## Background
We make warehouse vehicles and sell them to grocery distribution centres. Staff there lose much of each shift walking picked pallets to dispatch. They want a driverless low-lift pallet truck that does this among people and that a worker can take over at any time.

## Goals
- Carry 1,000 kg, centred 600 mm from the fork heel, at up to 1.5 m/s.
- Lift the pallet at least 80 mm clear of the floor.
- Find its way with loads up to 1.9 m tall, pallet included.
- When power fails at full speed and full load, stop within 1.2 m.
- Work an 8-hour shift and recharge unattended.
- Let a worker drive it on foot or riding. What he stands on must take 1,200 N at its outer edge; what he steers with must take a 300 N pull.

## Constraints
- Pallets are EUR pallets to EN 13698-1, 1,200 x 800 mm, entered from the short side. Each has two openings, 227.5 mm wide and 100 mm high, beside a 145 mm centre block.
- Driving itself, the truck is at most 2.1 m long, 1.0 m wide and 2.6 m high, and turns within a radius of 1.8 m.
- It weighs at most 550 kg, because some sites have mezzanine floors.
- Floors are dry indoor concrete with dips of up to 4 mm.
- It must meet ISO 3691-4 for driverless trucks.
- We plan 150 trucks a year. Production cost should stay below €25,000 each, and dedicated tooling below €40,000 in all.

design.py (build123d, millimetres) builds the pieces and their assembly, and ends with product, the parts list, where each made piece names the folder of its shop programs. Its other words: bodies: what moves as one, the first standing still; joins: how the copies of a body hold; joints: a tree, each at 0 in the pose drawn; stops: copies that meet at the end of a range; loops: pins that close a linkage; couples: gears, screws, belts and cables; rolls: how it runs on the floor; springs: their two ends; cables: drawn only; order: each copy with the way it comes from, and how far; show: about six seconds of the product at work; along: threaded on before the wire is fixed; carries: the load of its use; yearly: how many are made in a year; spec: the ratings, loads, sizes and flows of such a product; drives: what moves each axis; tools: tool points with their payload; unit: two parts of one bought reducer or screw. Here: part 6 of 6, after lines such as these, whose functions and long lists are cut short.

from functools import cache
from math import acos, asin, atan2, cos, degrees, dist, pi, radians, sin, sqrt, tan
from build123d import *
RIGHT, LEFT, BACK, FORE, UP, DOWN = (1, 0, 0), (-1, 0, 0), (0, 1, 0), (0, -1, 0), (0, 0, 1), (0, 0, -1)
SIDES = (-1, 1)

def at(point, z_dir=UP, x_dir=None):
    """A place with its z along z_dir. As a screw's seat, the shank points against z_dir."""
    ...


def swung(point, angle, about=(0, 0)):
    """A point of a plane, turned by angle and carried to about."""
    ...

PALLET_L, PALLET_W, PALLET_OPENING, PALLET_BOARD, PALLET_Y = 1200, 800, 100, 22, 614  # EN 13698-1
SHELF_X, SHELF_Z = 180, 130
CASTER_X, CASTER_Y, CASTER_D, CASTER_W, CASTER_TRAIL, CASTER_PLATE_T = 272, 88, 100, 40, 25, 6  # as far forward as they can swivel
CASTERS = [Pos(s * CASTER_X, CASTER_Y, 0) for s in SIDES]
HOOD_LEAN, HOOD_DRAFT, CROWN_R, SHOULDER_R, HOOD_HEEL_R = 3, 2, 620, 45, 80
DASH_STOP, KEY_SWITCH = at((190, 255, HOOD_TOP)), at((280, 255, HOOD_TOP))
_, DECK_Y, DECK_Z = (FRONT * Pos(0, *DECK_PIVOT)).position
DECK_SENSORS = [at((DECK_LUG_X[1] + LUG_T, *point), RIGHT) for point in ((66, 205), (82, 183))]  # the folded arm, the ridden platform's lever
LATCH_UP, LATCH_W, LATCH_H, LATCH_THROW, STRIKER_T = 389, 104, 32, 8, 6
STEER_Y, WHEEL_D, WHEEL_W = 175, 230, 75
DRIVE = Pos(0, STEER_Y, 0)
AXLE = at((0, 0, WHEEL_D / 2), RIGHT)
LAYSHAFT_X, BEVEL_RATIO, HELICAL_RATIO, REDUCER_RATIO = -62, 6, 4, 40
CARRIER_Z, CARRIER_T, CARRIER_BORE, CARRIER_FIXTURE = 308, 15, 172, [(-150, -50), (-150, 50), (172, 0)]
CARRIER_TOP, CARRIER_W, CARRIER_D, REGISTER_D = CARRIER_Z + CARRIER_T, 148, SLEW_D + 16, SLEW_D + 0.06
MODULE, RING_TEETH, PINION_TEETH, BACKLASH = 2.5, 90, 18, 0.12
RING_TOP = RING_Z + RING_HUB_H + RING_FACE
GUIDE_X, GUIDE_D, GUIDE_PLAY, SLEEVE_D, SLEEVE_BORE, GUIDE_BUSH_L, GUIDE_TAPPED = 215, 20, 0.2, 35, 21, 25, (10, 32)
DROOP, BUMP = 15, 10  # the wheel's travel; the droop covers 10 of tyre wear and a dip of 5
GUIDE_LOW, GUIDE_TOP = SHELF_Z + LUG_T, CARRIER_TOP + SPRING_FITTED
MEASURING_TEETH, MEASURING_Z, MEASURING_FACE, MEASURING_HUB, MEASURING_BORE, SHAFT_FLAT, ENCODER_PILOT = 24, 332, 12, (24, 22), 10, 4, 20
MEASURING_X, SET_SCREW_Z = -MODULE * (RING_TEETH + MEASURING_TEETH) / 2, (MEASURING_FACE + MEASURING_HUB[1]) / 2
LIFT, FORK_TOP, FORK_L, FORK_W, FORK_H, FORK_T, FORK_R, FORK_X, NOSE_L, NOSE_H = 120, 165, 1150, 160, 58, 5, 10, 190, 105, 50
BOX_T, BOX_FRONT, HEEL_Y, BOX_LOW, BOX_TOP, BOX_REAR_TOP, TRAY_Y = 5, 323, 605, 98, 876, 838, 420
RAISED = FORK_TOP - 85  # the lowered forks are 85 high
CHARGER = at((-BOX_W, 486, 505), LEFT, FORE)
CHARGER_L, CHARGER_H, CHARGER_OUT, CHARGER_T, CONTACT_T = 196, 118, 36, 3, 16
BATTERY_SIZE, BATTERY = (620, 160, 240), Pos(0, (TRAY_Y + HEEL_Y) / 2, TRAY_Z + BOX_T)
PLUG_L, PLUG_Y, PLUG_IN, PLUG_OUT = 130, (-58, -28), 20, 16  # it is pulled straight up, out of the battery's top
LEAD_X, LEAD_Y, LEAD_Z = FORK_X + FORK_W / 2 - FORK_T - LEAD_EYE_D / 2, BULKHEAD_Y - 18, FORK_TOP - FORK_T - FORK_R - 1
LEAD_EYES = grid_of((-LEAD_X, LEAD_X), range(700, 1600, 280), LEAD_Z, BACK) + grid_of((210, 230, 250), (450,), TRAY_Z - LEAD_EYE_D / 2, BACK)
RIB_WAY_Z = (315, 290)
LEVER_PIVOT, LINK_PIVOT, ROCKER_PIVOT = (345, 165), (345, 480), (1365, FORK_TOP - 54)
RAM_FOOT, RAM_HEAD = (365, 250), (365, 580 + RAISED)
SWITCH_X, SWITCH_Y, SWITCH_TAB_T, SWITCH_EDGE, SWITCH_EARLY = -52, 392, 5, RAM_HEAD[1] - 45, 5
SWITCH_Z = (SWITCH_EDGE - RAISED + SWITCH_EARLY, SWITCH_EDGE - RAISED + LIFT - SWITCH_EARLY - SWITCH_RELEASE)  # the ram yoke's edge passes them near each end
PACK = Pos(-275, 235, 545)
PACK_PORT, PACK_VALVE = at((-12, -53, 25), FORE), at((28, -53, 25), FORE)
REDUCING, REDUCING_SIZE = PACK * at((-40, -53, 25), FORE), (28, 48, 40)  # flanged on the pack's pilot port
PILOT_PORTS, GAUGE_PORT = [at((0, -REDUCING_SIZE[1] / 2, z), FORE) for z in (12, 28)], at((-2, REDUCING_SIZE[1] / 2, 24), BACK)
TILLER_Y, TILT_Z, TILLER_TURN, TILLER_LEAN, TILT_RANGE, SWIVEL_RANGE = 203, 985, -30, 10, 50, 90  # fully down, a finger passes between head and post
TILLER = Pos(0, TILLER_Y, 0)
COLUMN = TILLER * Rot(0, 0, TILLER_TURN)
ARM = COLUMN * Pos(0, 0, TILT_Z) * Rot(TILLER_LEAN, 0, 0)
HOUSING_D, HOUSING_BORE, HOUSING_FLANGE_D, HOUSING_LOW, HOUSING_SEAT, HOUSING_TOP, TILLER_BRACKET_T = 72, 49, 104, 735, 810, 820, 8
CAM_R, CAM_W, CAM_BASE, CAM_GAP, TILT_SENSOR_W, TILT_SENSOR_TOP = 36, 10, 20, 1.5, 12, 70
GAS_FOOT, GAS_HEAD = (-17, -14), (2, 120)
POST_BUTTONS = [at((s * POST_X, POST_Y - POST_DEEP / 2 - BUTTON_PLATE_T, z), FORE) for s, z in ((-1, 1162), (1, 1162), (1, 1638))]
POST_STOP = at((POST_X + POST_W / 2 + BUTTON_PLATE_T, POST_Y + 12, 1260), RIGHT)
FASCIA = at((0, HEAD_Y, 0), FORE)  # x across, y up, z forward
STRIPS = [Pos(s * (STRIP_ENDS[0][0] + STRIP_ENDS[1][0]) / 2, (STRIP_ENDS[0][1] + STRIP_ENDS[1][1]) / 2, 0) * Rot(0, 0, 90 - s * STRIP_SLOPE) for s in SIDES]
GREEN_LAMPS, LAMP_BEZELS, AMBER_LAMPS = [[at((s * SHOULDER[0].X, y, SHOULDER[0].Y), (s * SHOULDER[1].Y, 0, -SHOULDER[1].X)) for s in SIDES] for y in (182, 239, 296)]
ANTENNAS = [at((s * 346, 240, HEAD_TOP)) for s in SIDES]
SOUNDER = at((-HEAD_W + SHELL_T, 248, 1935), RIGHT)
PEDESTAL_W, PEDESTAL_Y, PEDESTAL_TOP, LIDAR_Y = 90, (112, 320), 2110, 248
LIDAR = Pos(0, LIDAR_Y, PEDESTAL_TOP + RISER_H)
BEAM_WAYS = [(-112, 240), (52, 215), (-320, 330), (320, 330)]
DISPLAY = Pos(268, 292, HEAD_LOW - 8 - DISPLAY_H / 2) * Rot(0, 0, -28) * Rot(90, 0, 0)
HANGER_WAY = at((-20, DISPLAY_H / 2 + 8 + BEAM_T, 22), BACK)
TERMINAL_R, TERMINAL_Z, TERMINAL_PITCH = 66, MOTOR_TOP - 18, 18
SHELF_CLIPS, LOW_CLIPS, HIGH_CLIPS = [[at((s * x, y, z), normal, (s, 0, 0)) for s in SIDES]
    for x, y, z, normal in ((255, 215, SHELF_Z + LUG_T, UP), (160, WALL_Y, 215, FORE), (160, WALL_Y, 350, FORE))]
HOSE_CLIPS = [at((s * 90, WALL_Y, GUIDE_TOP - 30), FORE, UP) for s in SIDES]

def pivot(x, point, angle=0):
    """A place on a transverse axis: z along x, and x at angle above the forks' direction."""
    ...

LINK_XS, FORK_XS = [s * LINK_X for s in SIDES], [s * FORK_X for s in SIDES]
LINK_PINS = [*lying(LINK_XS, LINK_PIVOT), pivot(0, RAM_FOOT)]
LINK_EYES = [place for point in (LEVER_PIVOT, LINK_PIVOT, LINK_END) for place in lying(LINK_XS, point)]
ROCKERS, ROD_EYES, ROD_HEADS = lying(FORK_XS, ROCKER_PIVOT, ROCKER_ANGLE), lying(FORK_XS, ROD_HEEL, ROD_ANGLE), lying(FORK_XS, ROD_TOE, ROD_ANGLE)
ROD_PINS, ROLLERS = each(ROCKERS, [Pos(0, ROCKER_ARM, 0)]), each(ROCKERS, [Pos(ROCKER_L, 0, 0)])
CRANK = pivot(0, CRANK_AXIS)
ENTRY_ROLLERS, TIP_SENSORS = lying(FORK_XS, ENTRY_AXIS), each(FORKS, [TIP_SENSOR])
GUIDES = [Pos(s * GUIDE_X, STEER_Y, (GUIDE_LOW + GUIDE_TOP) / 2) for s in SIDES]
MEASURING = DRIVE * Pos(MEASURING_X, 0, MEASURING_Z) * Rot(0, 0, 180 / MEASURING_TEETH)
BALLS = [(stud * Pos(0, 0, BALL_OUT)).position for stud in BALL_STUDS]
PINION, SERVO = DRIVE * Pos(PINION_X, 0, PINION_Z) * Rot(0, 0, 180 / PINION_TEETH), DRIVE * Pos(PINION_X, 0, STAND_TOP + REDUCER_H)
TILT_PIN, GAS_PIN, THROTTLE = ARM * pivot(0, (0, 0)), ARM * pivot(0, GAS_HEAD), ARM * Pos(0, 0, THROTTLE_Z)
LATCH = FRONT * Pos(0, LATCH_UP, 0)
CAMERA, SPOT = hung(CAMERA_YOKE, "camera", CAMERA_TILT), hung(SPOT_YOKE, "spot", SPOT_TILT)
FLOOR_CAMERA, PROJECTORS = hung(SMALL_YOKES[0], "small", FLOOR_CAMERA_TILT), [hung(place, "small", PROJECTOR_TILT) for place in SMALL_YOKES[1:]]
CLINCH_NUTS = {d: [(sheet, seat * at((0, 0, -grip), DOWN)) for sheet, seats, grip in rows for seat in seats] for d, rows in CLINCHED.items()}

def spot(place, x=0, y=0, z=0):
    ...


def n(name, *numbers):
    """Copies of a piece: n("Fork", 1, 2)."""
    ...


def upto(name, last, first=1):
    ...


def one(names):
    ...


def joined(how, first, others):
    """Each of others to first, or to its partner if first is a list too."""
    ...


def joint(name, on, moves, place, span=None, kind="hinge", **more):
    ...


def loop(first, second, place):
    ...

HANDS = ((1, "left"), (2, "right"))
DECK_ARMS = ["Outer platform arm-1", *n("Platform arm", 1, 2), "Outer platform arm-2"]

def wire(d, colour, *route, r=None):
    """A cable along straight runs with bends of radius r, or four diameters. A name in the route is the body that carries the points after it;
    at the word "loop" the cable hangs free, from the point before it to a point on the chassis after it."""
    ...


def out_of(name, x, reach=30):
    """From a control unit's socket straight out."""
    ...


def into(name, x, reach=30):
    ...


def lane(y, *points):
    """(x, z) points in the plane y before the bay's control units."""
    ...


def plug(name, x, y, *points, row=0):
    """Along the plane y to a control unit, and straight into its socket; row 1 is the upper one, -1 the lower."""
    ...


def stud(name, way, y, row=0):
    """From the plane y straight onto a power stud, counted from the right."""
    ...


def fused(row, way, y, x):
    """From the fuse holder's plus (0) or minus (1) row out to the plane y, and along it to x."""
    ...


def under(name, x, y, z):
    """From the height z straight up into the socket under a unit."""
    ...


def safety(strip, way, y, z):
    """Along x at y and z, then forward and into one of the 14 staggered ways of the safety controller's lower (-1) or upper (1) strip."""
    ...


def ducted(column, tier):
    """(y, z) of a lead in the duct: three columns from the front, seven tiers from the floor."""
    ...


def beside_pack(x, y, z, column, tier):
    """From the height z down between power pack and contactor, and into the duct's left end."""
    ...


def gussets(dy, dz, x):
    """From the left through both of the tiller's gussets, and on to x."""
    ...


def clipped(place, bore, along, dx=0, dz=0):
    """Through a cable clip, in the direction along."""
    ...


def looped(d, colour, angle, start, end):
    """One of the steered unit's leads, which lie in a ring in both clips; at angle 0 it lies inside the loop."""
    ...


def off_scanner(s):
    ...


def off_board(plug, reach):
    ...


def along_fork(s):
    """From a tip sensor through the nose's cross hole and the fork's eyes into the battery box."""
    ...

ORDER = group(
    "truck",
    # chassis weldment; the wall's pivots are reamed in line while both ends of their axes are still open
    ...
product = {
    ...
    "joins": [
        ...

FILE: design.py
        *joined("weld", "Battery box-1", ["Battery tray-1", *[copy for name in ("Fork", "Outer rib", "Inner rib", "Link lug", "Ram yoke")
            for copy in n(name, 1, 2)]]),
        *joined("weld", "Battery tray-1", n("Cover tab", 5, 6) + [copy for name in ("Outer rib", "Inner rib", "Link lug", "Ram yoke") for copy in n(name, 1, 2)]),
        *joined("weld", "Heel plate-1", one("Battery box") + n("Outer rib", 1, 2) + n("Inner rib", 1, 2)),
            *joined("weld", "Ram beam-1", one("Battery box, Battery tray") + n("Ram yoke", 1, 2)),
        *joined("weld", n("Fork", 1, 2), upto("Fork pad", 4)), *joined("weld", n("Fork", 1, 2), n("Fork nose", 1, 2)),
        *joined("weld", "Battery box-1", upto("Fork pad", 4)), *joined("weld", n("Outer platform lug", 1, 2), n("Cover tab", 7, 8)),
        *joined("weld", n("Fork", 1, 2), upto("Lead eye", 8)), *joined("weld", "Battery tray-1", upto("Lead eye", 11, 9)),
        *joined("weld", "Crank tube-1", n("Crank lever", 1, 2) + upto("Crank arm", 4)),
        *joined("weld", n("Push rod", 1, 2), n("Rod head", 1, 2)), *joined("weld", n("Rocker bridge", 1, 2), upto("Rocker cheek", 4)),
        *joined("weld", "Drive carrier-1", n("Guide sleeve", 1, 2) + ["Gear guard-1"]), ["Bumper plate-1", "Bumper rail-1", "weld"],
        *joined("weld", n("Guard band", 1, 2), n("Guard roof", 1, 2)), *joined("weld", n("Guard band", 1, 2), n("Guard floor", 1, 2)),
        *joined("weld", "Platform rim-1", one("Platform skin") + n("Outer platform arm", 1, 2)),
            *joined("weld", "Platform bar-1", one("Platform skin") + n("Platform arm", 1, 2)),
        *joined("weld", n("Platform boss", 1, 2), DECK_ARMS), *joined("weld", "Platform skin-1", DECK_ARMS),
        *joined("weld", one("Left post, Right post"), n("Post flange", 1, 2)), *joined("weld", one("Left post, Right post"), n("Post gusset", 1, 2)),
            *joined("weld", n("Post flange", 1, 2), n("Post gusset", 1, 2)),
        *joined("weld", one("Left post, Right post"), upto("Post spacer", 8)),
        *joined("weld", "Head shell-1", ["Head bulkhead-1", *n("Cover tab", 3, 4)]), *joined("weld", "Tiller column-1", n("Tiller ear", 1, 2)),
            *joined("weld", "Tiller bracket-1", ["Striker-1", *n("Tiller gusset", 1, 2)]), ["Striker-1", "Side tab-3", "weld"],
        # bushes, bearings and pins; bushes, roll pins, the ear pin, the dowels and the post caps are drawn as fitted, without their oversize
        *joined("press", n("Platform boss", 1, 2), upto("Platform bush", 4)), *joined("press", upto("Fork pad", 4), upto("Fork bush", 4)),
            *joined("press", "Crank tube-1", n("Crank bush", 1, 2)),
        *joined("press", n("Crank lever", 1, 2) + n("Upper link", 1, 2, 1, 2), upto("Link bush", 6)),
            *joined("press", n("Rod eye", 1, 2) + n("Rod head", 1, 1, 2, 2), upto("Rod bush", 6)),
        *joined("press", n("Guide sleeve", 1, 2), upto("Guide bush", 4)), *joined("press", n("Tiller ear", 1, 2), n("Tilt bush", 1, 2)),
        *joined("press", n("Rocker cheek", 2, 4, 2, 4), upto("Roll pin", 4)), *joined("press", n("Load roller", 1, 2), upto("Roller bearing outer", 4)),
        *joined("press", "Tiller housing-1", n("Tiller bearing outer", 1, 2) + n("Swivel stop pin", 1, 2) + ["Tiller boot-1"]),
        *joined("press", "Tiller column-1", n("Tiller bearing inner", 1, 2) + ["Swivel stop pin-3"]),

            ["Tiller column-1", "Tiller encoder hub-1", "clamp"], *joined("press", "Ear pin-1", n("Tiller ear", 1, 2)),
        *joined("press", "Ring gear-1", n("Steering stop pin", 1, 2)), *joined("press", "Head bulkhead-1", upto("Board standoff", 4)),
            *joined("press", one("Left post, Right post"), n("Post cap", 1, 2)),
        *joined("press", "Drive carrier-1", n("Stand dowel", 1, 2)), *joined("press", "Platform tread-1", upto("Tread standoff", 8)),
            *joined("press", "Battery box-1", upto("Port cap", 4)),
        *joined("press", n("Post pad", 1, 2), upto("Post dowel", 4)), *joined("press", n("Fork nose", 1, 2), n("Entry roller pin", 1, 2)),
        # clinch nuts, sleeves and grommets; the knurls and undercuts that hold them are left out
        *[[f"{sheet}-1", f"Clinch nut M{d}-{k}", "press"] for d, nuts in CLINCH_NUTS.items() for k, (sheet, _) in enumerate(nuts, 1)],
        *joined("press", one("Hood, Hood, Battery lid, Hood"), upto("Cover sleeve", 8)), *joined("press", "Chassis wall-1", upto("Wall grommet", 3)),
        *joined("press", one("Battery box, Battery tray, Battery tray"), upto("Box grommet", 3)),
            *joined("press", "Skirt-1", upto("Post grommet", 4) + n("Lead grommet", 1, 2)),
        *joined("press", "Head beam-1", upto("Lead grommet", 7, 3)), *joined("press", n("Inner rib", 1, 2, 2), upto("Lead grommet", 10, 8)),
            ["Lidar riser-1", "Post grommet-5", "press"], *joined("press", n("Tiller gusset", 1, 2), n("Gusset grommet", 1, 2)),
        # circlips
        *joined("snap", upto("Link pin", 3) + n("Platform pin", 1, 2) + n("Rocker pin", 1, 2), upto("Circlip 20", 14)),
            *joined("snap", n("Crank pin", 1, 2), upto("Circlip 16", 4)),
        *joined("snap", "Crank shaft-1", n("Circlip 25", 1, 2)), ["Tiller column-1", "Circlip 30-1", "snap"], *joined("snap", "Tilt pin-1", n("Circlip 12", 1, 2)),
            *joined("snap", "Gas spring pin-1", n("Circlip 8", 1, 2)),
        ["Battery box-1", "Data plate-1", "glue"], ["Platform tread-1", "Platform mat-1", "glue"], ["Head fascia-1", "Badge plate-1", "glue"],
        *joined("glue", "Head shell-1", n("Lamp bezel", 1, 2)),
        *[[plunger, "Drive carrier-1", "rests"] for plunger in n("Booster plunger", 1, 2)],
        # inside bought units, fixed as their makers see fit
        ["Touch panel-1", "Screen-1", "glue"], *joined("glue", "Charging block-1", n("Charging contact", 1, 2) + n("Pilot contact", 1, 2)),
    ],
    "joints": [
        joint("suspension", "chassis", "carrier", GUIDES[0], [-DROOP, BUMP], "slide"),
        joint("steering", "carrier", "steered unit", DRIVE * Pos(0, 0, CARRIER_Z), [-90, 90]),  # the stop pins lie just beyond
        joint("traction", "steered unit", "drive wheel", DRIVE * AXLE),
        joint("layshaft", "steered unit", "layshaft", DRIVE * Pos(LAYSHAFT_X, 0, 210)),
        joint("traction rotor", "steered unit", "traction rotor", DRIVE * Pos(0, 0, RING_TOP)),
        joint("pinion", "carrier", "pinion", PINION),
        joint("encoder gear", "carrier", "encoder gear", MEASURING * Pos(0, 0, CARRIER_Z - MEASURING_Z)),
        joint("steering rotor", "carrier", "steering rotor", SERVO),
        joint("cylinder swing", "chassis", "cylinder", pivot(0, RAM_FOOT)),
        joint("lift", "cylinder", "piston", Pos(0, *RAM_HEAD), [-RAISED, LIFT - RAISED], "slide"),
        joint("crank", "chassis", "crank", pivot(0, LEVER_PIVOT)),
        joint("frame", "crank", "fork frame", CRANK),
        *[item for k, hand in HANDS for item in (
            joint(f"{hand} link", "chassis", f"{hand} link", LINK_PINS[k - 1]),
            joint(f"{hand} rod", "crank", f"{hand} rod", ROD_EYES[k - 1]),
            joint(f"{hand} rocker", "fork frame", f"{hand} rocker", ROCKERS[k - 1]),
            joint(f"{hand} roller", f"{hand} rocker", f"{hand} roller", ROLLERS[k - 1]),
            joint(f"{hand} entry roller", "fork frame", f"{hand} entry roller", ENTRY_ROLLERS[k - 1]),
            joint(f"{hand} caster swivel", "chassis", f"{hand} caster fork", CASTERS[k - 1] * Pos(0, 0, SHELF_Z - 14)),
            joint(f"{hand} caster wheel", f"{hand} caster fork", f"{hand} caster wheel", CASTERS[k - 1] * pivot(0, (CASTER_TRAIL, CASTER_D / 2))))],
        joint("platform", "chassis", "platform", pivot(0, (DECK_Y, DECK_Z)), [0, 90 + HOOD_LEAN], after={"latch": LATCH_THROW},
            holds_by=one("Latch slide, Striker")),
        joint("latch", "platform", "latch", LATCH * at((0, 0, -17), BACK), [0, LATCH_THROW], "slide"),
        joint("tiller swivel", "chassis", "column", TILLER * Pos(0, 0, HOUSING_TOP), [-SWIVEL_RANGE - TILLER_TURN, SWIVEL_RANGE - TILLER_TURN]),
        joint("tiller tilt", "column", "tiller", TILT_PIN, [0, TILT_RANGE]),
        # The pallet only lies on the forks; set down, it stays on the floor while they run out of it
        joint("pallet", "fork frame", "load", at((0, PALLET_Y, FORK_TOP), BACK), [0, 1300], "slide", loose=True),
    ],
    "loops": [
        loop("piston", "fork frame", pivot(0, RAM_HEAD)),
        *[loop(f"{hand} link", "fork frame", LINK_EYES[k + 3]) for k, hand in HANDS],
            *[loop(f"{hand} rod", f"{hand} rocker", ROD_PINS[k - 1]) for k, hand in HANDS],
    ],
    "stops": [
        {"joint": "suspension", "at": -DROOP, "between": one("Guide sleeve, Caster shelf")},
            {"joint": "suspension", "at": BUMP, "between": one("Guide sleeve, Spring bracket")},
        *[{"joint": "lift", "at": end, "between": one("Piston rod, Lift cylinder")} for end in (-RAISED, LIFT - RAISED)],
        {"joint": "platform", "at": 0, "between": one("Platform mat, Platform buffer")},
        {"joint": "platform", "at": 90 + HOOD_LEAN, "between": one("Platform arm, Skirt")},
        *[{"joint": "latch", "at": end, "between": one("Latch slide, Latch body")} for end in (0, LATCH_THROW)],
        *[{"joint": "tiller swivel", "at": s * SWIVEL_RANGE - TILLER_TURN, "between": n("Swivel stop pin", 3, k)} for k, s in zip((1, 2), SIDES)],
        *[{"joint": "tiller tilt", "at": end, "between": one("Tiller arm, Tiller ear")} for end in (0, TILT_RANGE)],
    ],
    "couples": [
        {"follows": "layshaft", "drive": "traction", "ratio": BEVEL_RATIO, "between": one("Gearbox layshaft, Gearbox output"), "unit": True},
        {"follows": "traction rotor", "drive": "layshaft", "ratio": -HELICAL_RATIO, "between": one("Gearbox input, Gearbox layshaft"), "unit": True},
        {"follows": "pinion", "drive": "steering", "ratio": -RING_TEETH / PINION_TEETH, "between": one("Steering pinion, Ring gear")},
        {"follows": "encoder gear", "drive": "steering", "ratio": -RING_TEETH / MEASURING_TEETH, "between": one("Encoder gear, Ring gear")},
        {"follows": "steering rotor", "drive": "pinion", "ratio": REDUCER_RATIO, "between": one("Reducer input, Reducer output"), "unit": True},
    ],
    "springs": [
        *[{"copy": f"Drive spring-{k}", "from": ["carrier", [s * GUIDE_X, STEER_Y, CARRIER_TOP]],
            "to": ["chassis", [s * GUIDE_X, STEER_Y, GUIDE_TOP]]} for k, s in zip((1, 2), SIDES)],
        {"copy": "Gas spring-1", "from": ["column", spot(ARM, 0, *GAS_FOOT)], "to": ["tiller", spot(ARM, 0, *GAS_HEAD)]},
        *[{"copy": f"Platform gas spring-{k}", "from": ["platform", list(BALLS[k - 1])], "to": ["chassis", list(BALLS[k + 1])]} for k in (1, 2)],
    ],
    "rolls": {"along": list(FORE), "driven_by": "traction",
              "wheels": [["traction", "Drive wheel-1"], *[[f"{hand} caster wheel", f"Caster wheel-{k}"] for k, hand in HANDS],
                  *[[f"{hand} roller", f"Load roller-{k}"] for k, hand in HANDS]]},
    "drives": [
        {"joint": "traction", "by": one("Traction motor, Traction rotor"), "rated": 85, "peak": 230, "speed": 750, "brake": True},  # 3.8 N m x 24 x 0.93; 1.5 m/s
        {"joint": "steering", "by": one("Steering motor, Steering rotor"), "rated": 200, "peak": 400, "speed": 90},  # 1.27 N m x 200 x 0.8
        # The rated load takes 61 bar, 70 with friction, and the relief valve opens at 80. What brakes the lift is the power pack's check valve
        {"joint": "lift", "by": one("Lift cylinder, Piston rod"), "rated": 14000, "peak": 15700, "speed": 22, "brake": True},
    ],
    "tools": [{"on": f"Fork-{k}", "at": [x, HEEL_Y + 600, FORK_TOP], "payload_kg": 500} for k, x in zip((1, 2), FORK_XS)],
    "carries": [{"on": n("Fork", 1, 2), "newtons": 9810}],
    "spec": {"grams": 450000, "volts": 51.2, "run_hours": 8},
    # Supply
    #   51.2 V from the battery, behind its own 100 A fuse and its plug, in 16 mm2. Its 5.1 kWh last 9 hours to 80% at a mean 440 W.
    #     The side contacts charge it at 40 A in 10 mm2, through its fused charge port, whose relay closes only with the pilot contacts.
    #     Through the main contactor and a fuse each: traction drive (30 A, 80 A peak; 80 A fuse, 16 mm2),
    #     steering drive (10 A, 25 A peak; 25 A fuse, 4 mm2), pump (25 A; 40 A fuse, 10 mm2). Each has its own minus stud, as has the converter.
    #     Through a 10 A fuse and the key switch, which turns the whole truck off, in 1.5 mm2: the DC converter, and both drives' key inputs.
    #     These keep the drives' logic on the bus during a stop, and precharge their 5 mF at 1.1 A each; the contactor closes within 2 V, after 0.5 s.
    #   24 V, 12 A, from the DC converter: safety controller (through the brake buffer), IO module and their sensors; up the left post, the lamp board (2 A) and the computer,
    #     and from there the Ethernet switch, lidar and wireless client.
    # Traction motor: three 10 mm2 phases, and one lead for its rotor encoder and thermistor, from the traction drive.
    # Steering motor and its encoder: one hybrid lead from the steering drive.
    # CAN: battery, both drives, safety controller, IO module, tiller head.
    # Safety controller, in: both scanners, both stop buttons, fork-tip sensors, traction, steering and tiller encoders, tilt sensor, belly switch,
    #   both platform sensors, the key's mode, the pressure switch, the contactor's mirror contact. Out: main contactor, a two-channel torque-off
    #   lead to each drive, both brake coils, pump contactor, lowering valve. A stop cuts all of these.
    #   Automatic travel needs the platform folded and the tiller let go; forks first, or steered beyond 30 degrees, it is held to 0.3 m/s.
    #   Manual travel needs the tiller in its driving range, and the platform folded or under a rider; ridden, traction is held to its rated torque.
    #   The brake's springs alone give 1.9 kN at the tyre: 13% of the laden weight, 0.9 m from 1.5 m/s. Under a rider the first stage acts at once
    #   (0.8 kN, 1.5 m/s2 empty), and the second at rest, or as soon as the encoder shows less than 1 m/s2.
    #   When power fails, the brake buffer keeps this up for 2 s. Its ready contact reports in its lead; without it, nobody can ride.
    #   Under 6 bar on the boosters (forks right down, or a burst hose) the wheel has only its springs, and travel is held to 0.3 m/s.
    # IO module: lift sensors, pallet sensor, push buttons.
    # Lidar and wireless client: the Ethernet switch. Cameras and touch panel: the computer. Lamps, projectors and sounder: the lamp board.
    # The sensors' leads are threaded with bare crimp contacts, which then click into their keyed plug housings.
    # Cable ties bind the leads at each grommet, eye and slot and take the pull off their plugs; ties, lugs and the loop's sleeve are left out
    "cables": [
        # battery: power and CAN lie in a bow that lets the plug rise, then hang in a loop that takes up the lift
        *[wire(d, colour, "fork frame", spot(BATTERY, -PLUG_L / 2, sum(PLUG_Y) / 2 - dx, BATTERY_SIZE[2] + PLUG_OUT / 2), (-100, 470 - dx, 823), (-140, 488 - dx, 823),
            (dx - 200, 488 - dx, 823), (dx - 200, 388, 823), (dx - 200, 388, 640), "loop", (-120 - dx, 340, 640), (-120 - dx, 340, 752), *end)
          for d, colour, dx, end in (
            (7, "red", 8, [(-128, 231, 752), *fused(0, 2, 231, -128)[::-1]]),
            (7, "black", 0, [(-120, 223, 752), *fused(1, 2, 223, -175)[::-1]]),
            (4, "purple", -8, [(-112, 272, 752), (-135, 262, 735), (-199, 262, 735), (-205, 278, 690), (-205, 278, 500), *under("Traction drive", -96, 282, 500)]))],
        *[wire(d, colour, "fork frame", spot(CHARGER, -dy, dz, CHARGER_OUT), (-332 - dz, 486 + dy, 505 + dz), (-332 - dz, 512 + dy, 555),
            (-332 - dz, 512 + dy, 640), (-310, 512 + dy, 640)) for d, colour, dy, dz in ((7, "red", -8, 2), (7, "black", 8, 2), (4, "grey", 0, -6))],
        # power
        wire(7, "red", *fused(0, 3, 211, -158), (-158, 211, 665), *stud("Main contactor", 1, 211)),
        wire(7, "red", *fused(0, 4, 203, -149), *stud("Main contactor", 0, 211)),
        wire(7, "red", *fused(0, 5, 195, -120), *stud("Traction drive", 4, 195)),
        wire(7, "black", *fused(1, 3, 187, -96), *stud("Traction drive", 3, 195)),
        wire(7, "red", *fused(0, 6, 122, -307)[:2], (-289, 122, 700), (-289, 153, 700)),
        wire(7, "black", *fused(1, 4, 122, -285)[:2], (-265, 122, 700), (-265, 153, 700)),
        wire(5, "red", *fused(0, 0, 247, -140), *gussets(3, 3, 130), *plug("Steering drive", 38, 230, (130, 705))),
        wire(5, "black", *fused(1, 1, 240, -140), *gussets(-3, -3, 118), *plug("Steering drive", 26, 230, (118, 705))),
        wire(4, "orange", *fused(0, 1, 240, -140), *gussets(-3, 3, 101), (150, 240, 786), (225, 235, 776), (274, 255, 776), spot(KEY_SWITCH, -6, z=-36)),
        wire(4, "black", *fused(1, 0, 247, -140), *gussets(3, -3, 101), (150, 275, 750), (150, 240, 690), *plug("DC converter", 42, 238, (150, 615), row=-1)),
        # key switch: converter and both drives' key inputs
        wire(4, "orange", spot(KEY_SWITCH, -2, 6, -36), (278, 261, 738), (157, 261, 738), (157, 240, 690), *plug("DC converter", 42, 232, (157, 620), row=1)),
        wire(4, "orange", spot(KEY_SWITCH, 3, 6, -36), (283, 261, 732), (106, 250, 732), *plug("Steering drive", 14, 236, (106, 700), row=1)),
        wire(4, "orange", spot(KEY_SWITCH, 7, 2, -36), (287, 257, 760), (287, 288, 726), (20, 288, 726), (20, 288, 560), *under("Traction drive", -12, 288, 560)),
        # steered unit: phases, rotor encoder, brake and safety encoder
        *[looped(7, "orange", 180 - 68 * s, [(-TERMINAL_R, STEER_Y + s * TERMINAL_PITCH, TERMINAL_Z - z) for z in (8, 17)],
            [(-118, STEER_Y + 8 * s, 705), *stud("Traction drive", 1 + s, STEER_Y + 8 * s)]) for s in (-1, 0, 1)],
        looped(5, "grey", 0, [(-TERMINAL_R - 8, STEER_Y, TERMINAL_Z + 9), (-93, STEER_Y, TERMINAL_Z + 9)],
            [(-200, 258, 684), (-200, 258, 506), *under("Traction drive", -112, 280, 506)]),
        looped(5, "grey", 52, [(-26, 182, 602), (-52, 182, 602), (-66, 182, 572), (-82, 182, 558)],
            [*beside_pack(-202, 270, 677, 0, 6), *safety(-1, 1, *ducted(0, 6))]),
        looped(4, "grey", -52, [(-53, 168, 575), (-82, 168, 575)],
            [(-166, 205, 690), *beside_pack(-208, 274, 690, 0, 5), *safety(-1, 2, *ducted(0, 5))]),
        # carrier: steering motor and steering encoder, each with a bow for the suspension's travel
        wire(8, "orange", "carrier", (135, 175, 582), (135, 175, 590), "chassis", (135, 165, 652), *plug("Steering drive", 2, 222)),
        wire(5, "grey", "carrier", (MEASURING_X - 18, STEER_Y, 280), (-182, STEER_Y, 280), (-182, 215, 255), "chassis", (-178, 290, 255),
            *clipped(HIGH_CLIPS[0], 10, UP, 2.5), (-180, 281.5, 400), (-180, *ducted(0, 1)), *safety(-1, 6, *ducted(0, 1))),
        # control and safety
        wire(5, "grey", *plug("DC converter", 32, 222)[::-1], *plug("IO module", -52, 222, row=1)),
        wire(5, "grey", *plug("DC converter", -30, 234)[::-1], *plug("Brake buffer", -30, 234)),
        wire(5, "grey", *plug("Brake buffer", 30, 234)[::-1], (172, 234, 575), (176, 196, 600), *safety(1, 2, 196, 650)),
        wire(5, "purple", *plug("IO module", -40, 210, row=1)[::-1], *safety(-1, 0, 204, 590)),
        wire(5, "purple", *plug("Steering drive", -12, 222, (80, 722), row=1)[::-1], *safety(1, 0, 204, 745)),
        wire(4, "yellow", *plug("Steering drive", -24, 216, (68, 730), row=1)[::-1], *safety(1, 1, 198, 752)),  # torque off
        wire(4, "yellow", *under("Traction drive", -126, *ducted(1, 2))[::-1], *safety(-1, 8, *ducted(1, 2))),  # torque off
        wire(5, "purple", *plug("Steering drive", -40, 232, row=-1)[::-1], (19, 232, 640), (19, 281, 620), (19, 281, 550), *under("Traction drive", -28, 281, 550)),
        wire(4, "grey", *under("Main contactor", -165, *ducted(1, 1))[::-1], *safety(-1, 9, *ducted(1, 1))),  # coil and mirror contact
        # pump contactor's coil, pressure switch and lowering valve, along the loom bracket
        *[wire(4, "grey", *start, (-190, 205, z), (-184, 232, z), *beside_pack(x, y, z, 0, tier), *safety(-1, 7 - tier, *ducted(0, tier)))
          for start, x, y, z, tier in (
            ([(-262, 153, 675), (-262, 132, 675), (-215, 132, 660)], -216, 264, 645, 2),
            ([spot(REDUCING * GAUGE_PORT, z=42), spot(REDUCING * GAUGE_PORT, z=60), (-225, 160, 645)], -212, 261, 640, 3),
            ([spot(PACK * PACK_VALVE, z=47), spot(PACK * PACK_VALVE, z=65), (-215, 120, 620)], -208, 258, 635, 4))],
        # scanners and platform sensors, clipped to the shelves and the wall
        wire(5, "green", *off_scanner(-1), (-267, 130, 146), *clipped(SHELF_CLIPS[0], 5, BACK), (-245, 297, 146), (-172, 297, 146),
            *clipped(LOW_CLIPS[0], 5, UP), *clipped(HIGH_CLIPS[0], 10, UP, -2.5), (-174, 281.5, 400), (-174, *ducted(0, 0)), *safety(-1, 7, *ducted(0, 0))),
        *[wire(d, colour, *start, *clipped(SHELF_CLIPS[1], 10, BACK, dx, dz), (250 + dx, 294 + dx, 148 + dz), (174.5 - dz, 294 + dx, 148 + dz),
            *clipped(LOW_CLIPS[1], 10, UP, -dz, -dx), *clipped(HIGH_CLIPS[1], 10, UP, -dz, -dx), (168, y, 402), (168, y, 435), *safety(-1, way, y, 435))
          for d, colour, start, dx, dz, y, way in (
            (5, "green", [*off_scanner(1), (272, 130, 147)], 2.4, 0, 274, 12),
            (4, "yellow", [spot(DECK_SENSORS[0], z=24), spot(DECK_SENSORS[0], z=95)], -1.9, 2.1, 268, 11),
            (4, "yellow", [spot(DECK_SENSORS[1], z=24), spot(DECK_SENSORS[1], z=92)], -1.9, -2.1, 262, 10))],
        wire(4, "yellow", spot(DASH_STOP, z=-24), (190, 255, 790), (200, 204, 790), *safety(1, 9, 204, 790)),
        wire(4, "yellow", spot(KEY_SWITCH, 2, -6, -36), (282, 249, 775), *safety(1, 11, 204, 775)),
        wire(4, "yellow", spot(POST_STOP, y=-11, z=-18), (409, 262, 900), (409, 250, 705), (340, 250, 705), (335, 204, 725), *safety(1, 13, 204, 735)),
        # tiller: head, tilt sensor and encoder
        wire(6, "black", "tiller", spot(ARM, 0, 14, 200), spot(ARM, 0, 14, 30), "column", spot(ARM, 0, 14, -5), spot(COLUMN, -2, 0, 955),
            spot(COLUMN, -2, 0, 800), "chassis", (0, 205, 745), (0, 205, 694), (60, 195, 694), (150, 190, 745), *safety(1, 3, 190, 745)),
        wire(3, "yellow", "tiller", *[spot(ARM, *point) for point in ((18, 0, TILT_SENSOR_TOP), (18, 0, 90), (6, 15, 90), (6, 15, 30))], "column",
            spot(ARM, 6, 15, -5), spot(COLUMN, 4, 0, 955), spot(COLUMN, 4, 0, 800), "chassis", (0, 199, 725), (0, 199, 694), (60, 189, 694),
            (150, 184, 745), *safety(1, 4, 184, 745)),
        wire(4, "yellow", spot(TILLER, *swung((HOUSING_D / 2 + 1, 0), -20), HOUSING_LOW - 7), (70, 179, 728), (150, 179, 745), *safety(1, 5, 179, 745)),
        # lift sensors
        *[wire(4, "grey", (-72, SWITCH_Y, z), (-92, SWITCH_Y, z), (-92, y, z), (-72 + dx, y, 462 + dx), (-72 + dx, 286, 462 + dx), (125 - 2 * dx, 288, 462 + dx),
            (150 - 2 * dx, 286, 492), *plug("IO module", -28 - 2 * dx, 230, (212 - 2 * dx, 496), row=-1))
          for z, y, dx in ((SWITCH_Z[0], 336, -3), (SWITCH_Z[1], 328, 3))],
        # fork frame's sensors: their leads hang in a loop between the tray's eyes and the chassis wall
        *[wire(4, "grey", "fork frame", *way, (eye.position.X, LEAD_Y, eye.position.Z), spot(eye, z=-45), (eye.position.X, 405, 470), "loop",
            (eye.position.X, 335, 470), (eye.position.X, 335, 560), (185 + dx, 335, 770), *end) for dx, eye, way, end in zip((-8, 0, 8), LEAD_EYES[8:], (
              [*along_fork(-1), (-232, LEAD_Y, RIB_WAY_Z[0]), (210, LEAD_Y, RIB_WAY_Z[0])],
              [(0, 560, 128), (0, 490, 128), (0, 490, 260), (0, LEAD_Y, RIB_WAY_Z[1]), (230, LEAD_Y, RIB_WAY_Z[1])],
              [*along_fork(1), (250, LEAD_Y, 250)]), (
              [(177, 188, 770), *safety(1, 8, 188, 770)], [(185, 196, 770), (312, 196, 760), *plug("IO module", 40, 228, (312, 680), (312, 580), row=1)],
              [(193, 204, 770), *safety(1, 7, 204, 770)]))],
        # up the posts
        *[wire(7, "grey", *plug("DC converter", 10 + 2 * s, 230)[::-1], (102 + 2 * s, 230, 510), (102 + 2 * s, 295, 484 + s), (40, 295, 476 + s),
            (-160, 295, 476 + s), (-209 + s, 282, 492 + s), (-209 + s, 287, 560), (-209 + s, 287, 705 + s), (-255, 294, 705 + s), (-305, 294, 705 + s),
            (-338, 250, 705 + s), (s - 412, 250, 705 + s), (s - 412, 250 + s, 850), (-405, 250 + s, 1700), (-398, 250 + s, 1800), *end)
          for s, end in ((-4, off_board("supply", 110)[::-1]), (4, into("Computer", 55, 60)))],
        wire(8, "green", *safety(-1, 13, 196, 0)[:0:-1], (342, 196, 640), (338, 248, 646), (402, 248, 646), (402, 232, 720), (402, 244, 900), (395, 242, 1840),
            *into("Ethernet switch", -35, 76)),
        *[wire(3, "grey", *plug("IO module", 53, 222 - 4 * row, row=row)[::-1], (340, 222 - 4 * row, 560), (340, 256, 650 + 2 * row),
            (414 - 2 * row, 256, 650 + 2 * row), (414 - 2 * row, 244 + 4 * row, 900), (414 - 2 * row, 244 + 4 * row, button.position.Z - 40), spot(button, z=-42),
            spot(button, z=-24)) for row, button in zip(SIDES, POST_BUTTONS[1:])],
        wire(3, "grey", *plug("IO module", 30, 230, (270, 500), row=-1)[::-1], (270, *ducted(1, 0)), *beside_pack(-217, 278, 650, 1, 0)[::-1], (-255, 294, 650),
            (-305, 294, 650), (-340, 250, 650), (-397, 250, 650), (-397, 240, 690), (-397, 240, 1120), spot(POST_BUTTONS[0], z=-40), spot(POST_BUTTONS[0], z=-24)),
        # head
        wire(6, "grey", *off_board("signals", 100), *into("Computer", 80, 38)),
        wire(6, "green", *out_of("Computer", -80), *into("Ethernet switch", 35, 60)),
        wire(6, "green", *out_of("Ethernet switch", -10), *into("Wireless client", 0)),
        wire(4, "grey", *out_of("Computer", -68, 42), *into("Ethernet switch", 24, 72)),
        wire(4, "grey", *out_of("Ethernet switch", -20), *into("Wireless client", -10)),
        wire(7, "black", spot(LIDAR), (0, LIDAR_Y, 1900), *into("Ethernet switch", 12, 86)),
        *[wire(3, "black", spot(place, z=-14), spot(place, z=-95), *into("Wireless client", -25 * s, 78)) for s, place in zip(SIDES, ANTENNAS)],
        wire(4, "black", spot(CAMERA, y=16), spot(CAMERA, y=40), (0, 236, 2075), *into("Computer", 20, 44)),
        wire(4, "black", spot(FLOOR_CAMERA, y=20), spot(FLOOR_CAMERA, y=30), (*BEAM_WAYS[1], 1712), (*BEAM_WAYS[1], 1780), *into("Computer", -52, 23)),
        wire(5, "black", spot(DISPLAY * HANGER_WAY, z=-67), spot(DISPLAY * HANGER_WAY, z=50), *into("Computer", -25, 90)),
        *[item for (k, hand), s in zip(HANDS, SIDES) for item in (
            wire(3, "grey", *off_board(f"{hand} green", 135), (s * 320, 265, 1985), spot(GREEN_LAMPS[k - 1], z=-30), spot(GREEN_LAMPS[k - 1])),
            wire(3, "grey", *off_board(f"{hand} amber", 168), (s * 320, 298, 1975), spot(AMBER_LAMPS[k - 1], z=-30), spot(AMBER_LAMPS[k - 1])),
            wire(3, "grey", *off_board(f"{hand} strip", 180), spot(FASCIA * STRIPS[k - 1], z=-190), spot(FASCIA * STRIPS[k - 1])),
            wire(3, "grey", *off_board(f"{hand} line", 200), (*BEAM_WAYS[k + 1], 1800), (*BEAM_WAYS[k + 1], 1685), spot(PROJECTORS[k - 1], z=-40),
                spot(PROJECTORS[k - 1], z=-18)))],
        wire(3, "grey", *off_board("spot", 110), (*BEAM_WAYS[0], 1790), (*BEAM_WAYS[0], 1700), spot(SPOT, y=45), spot(SPOT, y=26)),
        wire(3, "grey", *off_board("sounder", 118), spot(SOUNDER, z=60), spot(SOUNDER, z=34)),
        # pressure hose EN 857 1SC DN6, bent no tighter than its R75, from the power pack to the cylinder's burst valve
        wire(12, "black", spot(PACK * PACK_PORT, z=15), *lane(60, (-287, 570), (-287, 332)), (-287, 365, 332), "cylinder", (-64, 365, 332), r=80),
        # pilot hoses DN2, 400 bar, R20, from the reducing valve to both booster cylinders
        wire(5, "black", *[spot(REDUCING * PILOT_PORTS[0], z=z) for z in (10, 40)], *lane(127, (-315, 450), (-315, 405)), (-315, 232, 405), (-230, 232, 405)),
        wire(5, "black", *[spot(REDUCING * PILOT_PORTS[1], z=z) for z in (10, 30)], *lane(120, (-325, 460), (-325, 405)), (-325, 297, 405),
            *[point for place in HOSE_CLIPS for point in clipped(place, 5, RIGHT)], (275, 297, 405), (275, 232, 405), (230, 232, 405)),
    ],
    "order": ORDER,
    "show": [
        {"move": {"traction": 300, "lift": LIFT - RAISED - SWITCH_EARLY}, "seconds": 1.2},
        {"move": {"lift": PALLET_OPENING - FORK_TOP}, "seconds": 1},
        {"move": {"traction": 300 + degrees(1250 / (WHEEL_D / 2)), "pallet": 1250}, "seconds": 1.8},
        {"move": {"steering": 80, "tiller swivel": 70, "latch": LATCH_THROW}, "seconds": 1},
        {"move": {"steering": 0, "tiller swivel": 30, "tiller tilt": 45, "platform": 90 + HOOD_LEAN}, "seconds": 1},
        {"move": {"tiller swivel": 0, "tiller tilt": 0, "platform": 0}, "seconds": 0.8},
        {"move": {"traction": 300, "pallet": 0, "latch": 0}, "seconds": 1.6},
        {"move": {"lift": 0}, "seconds": 1},
    ],
}
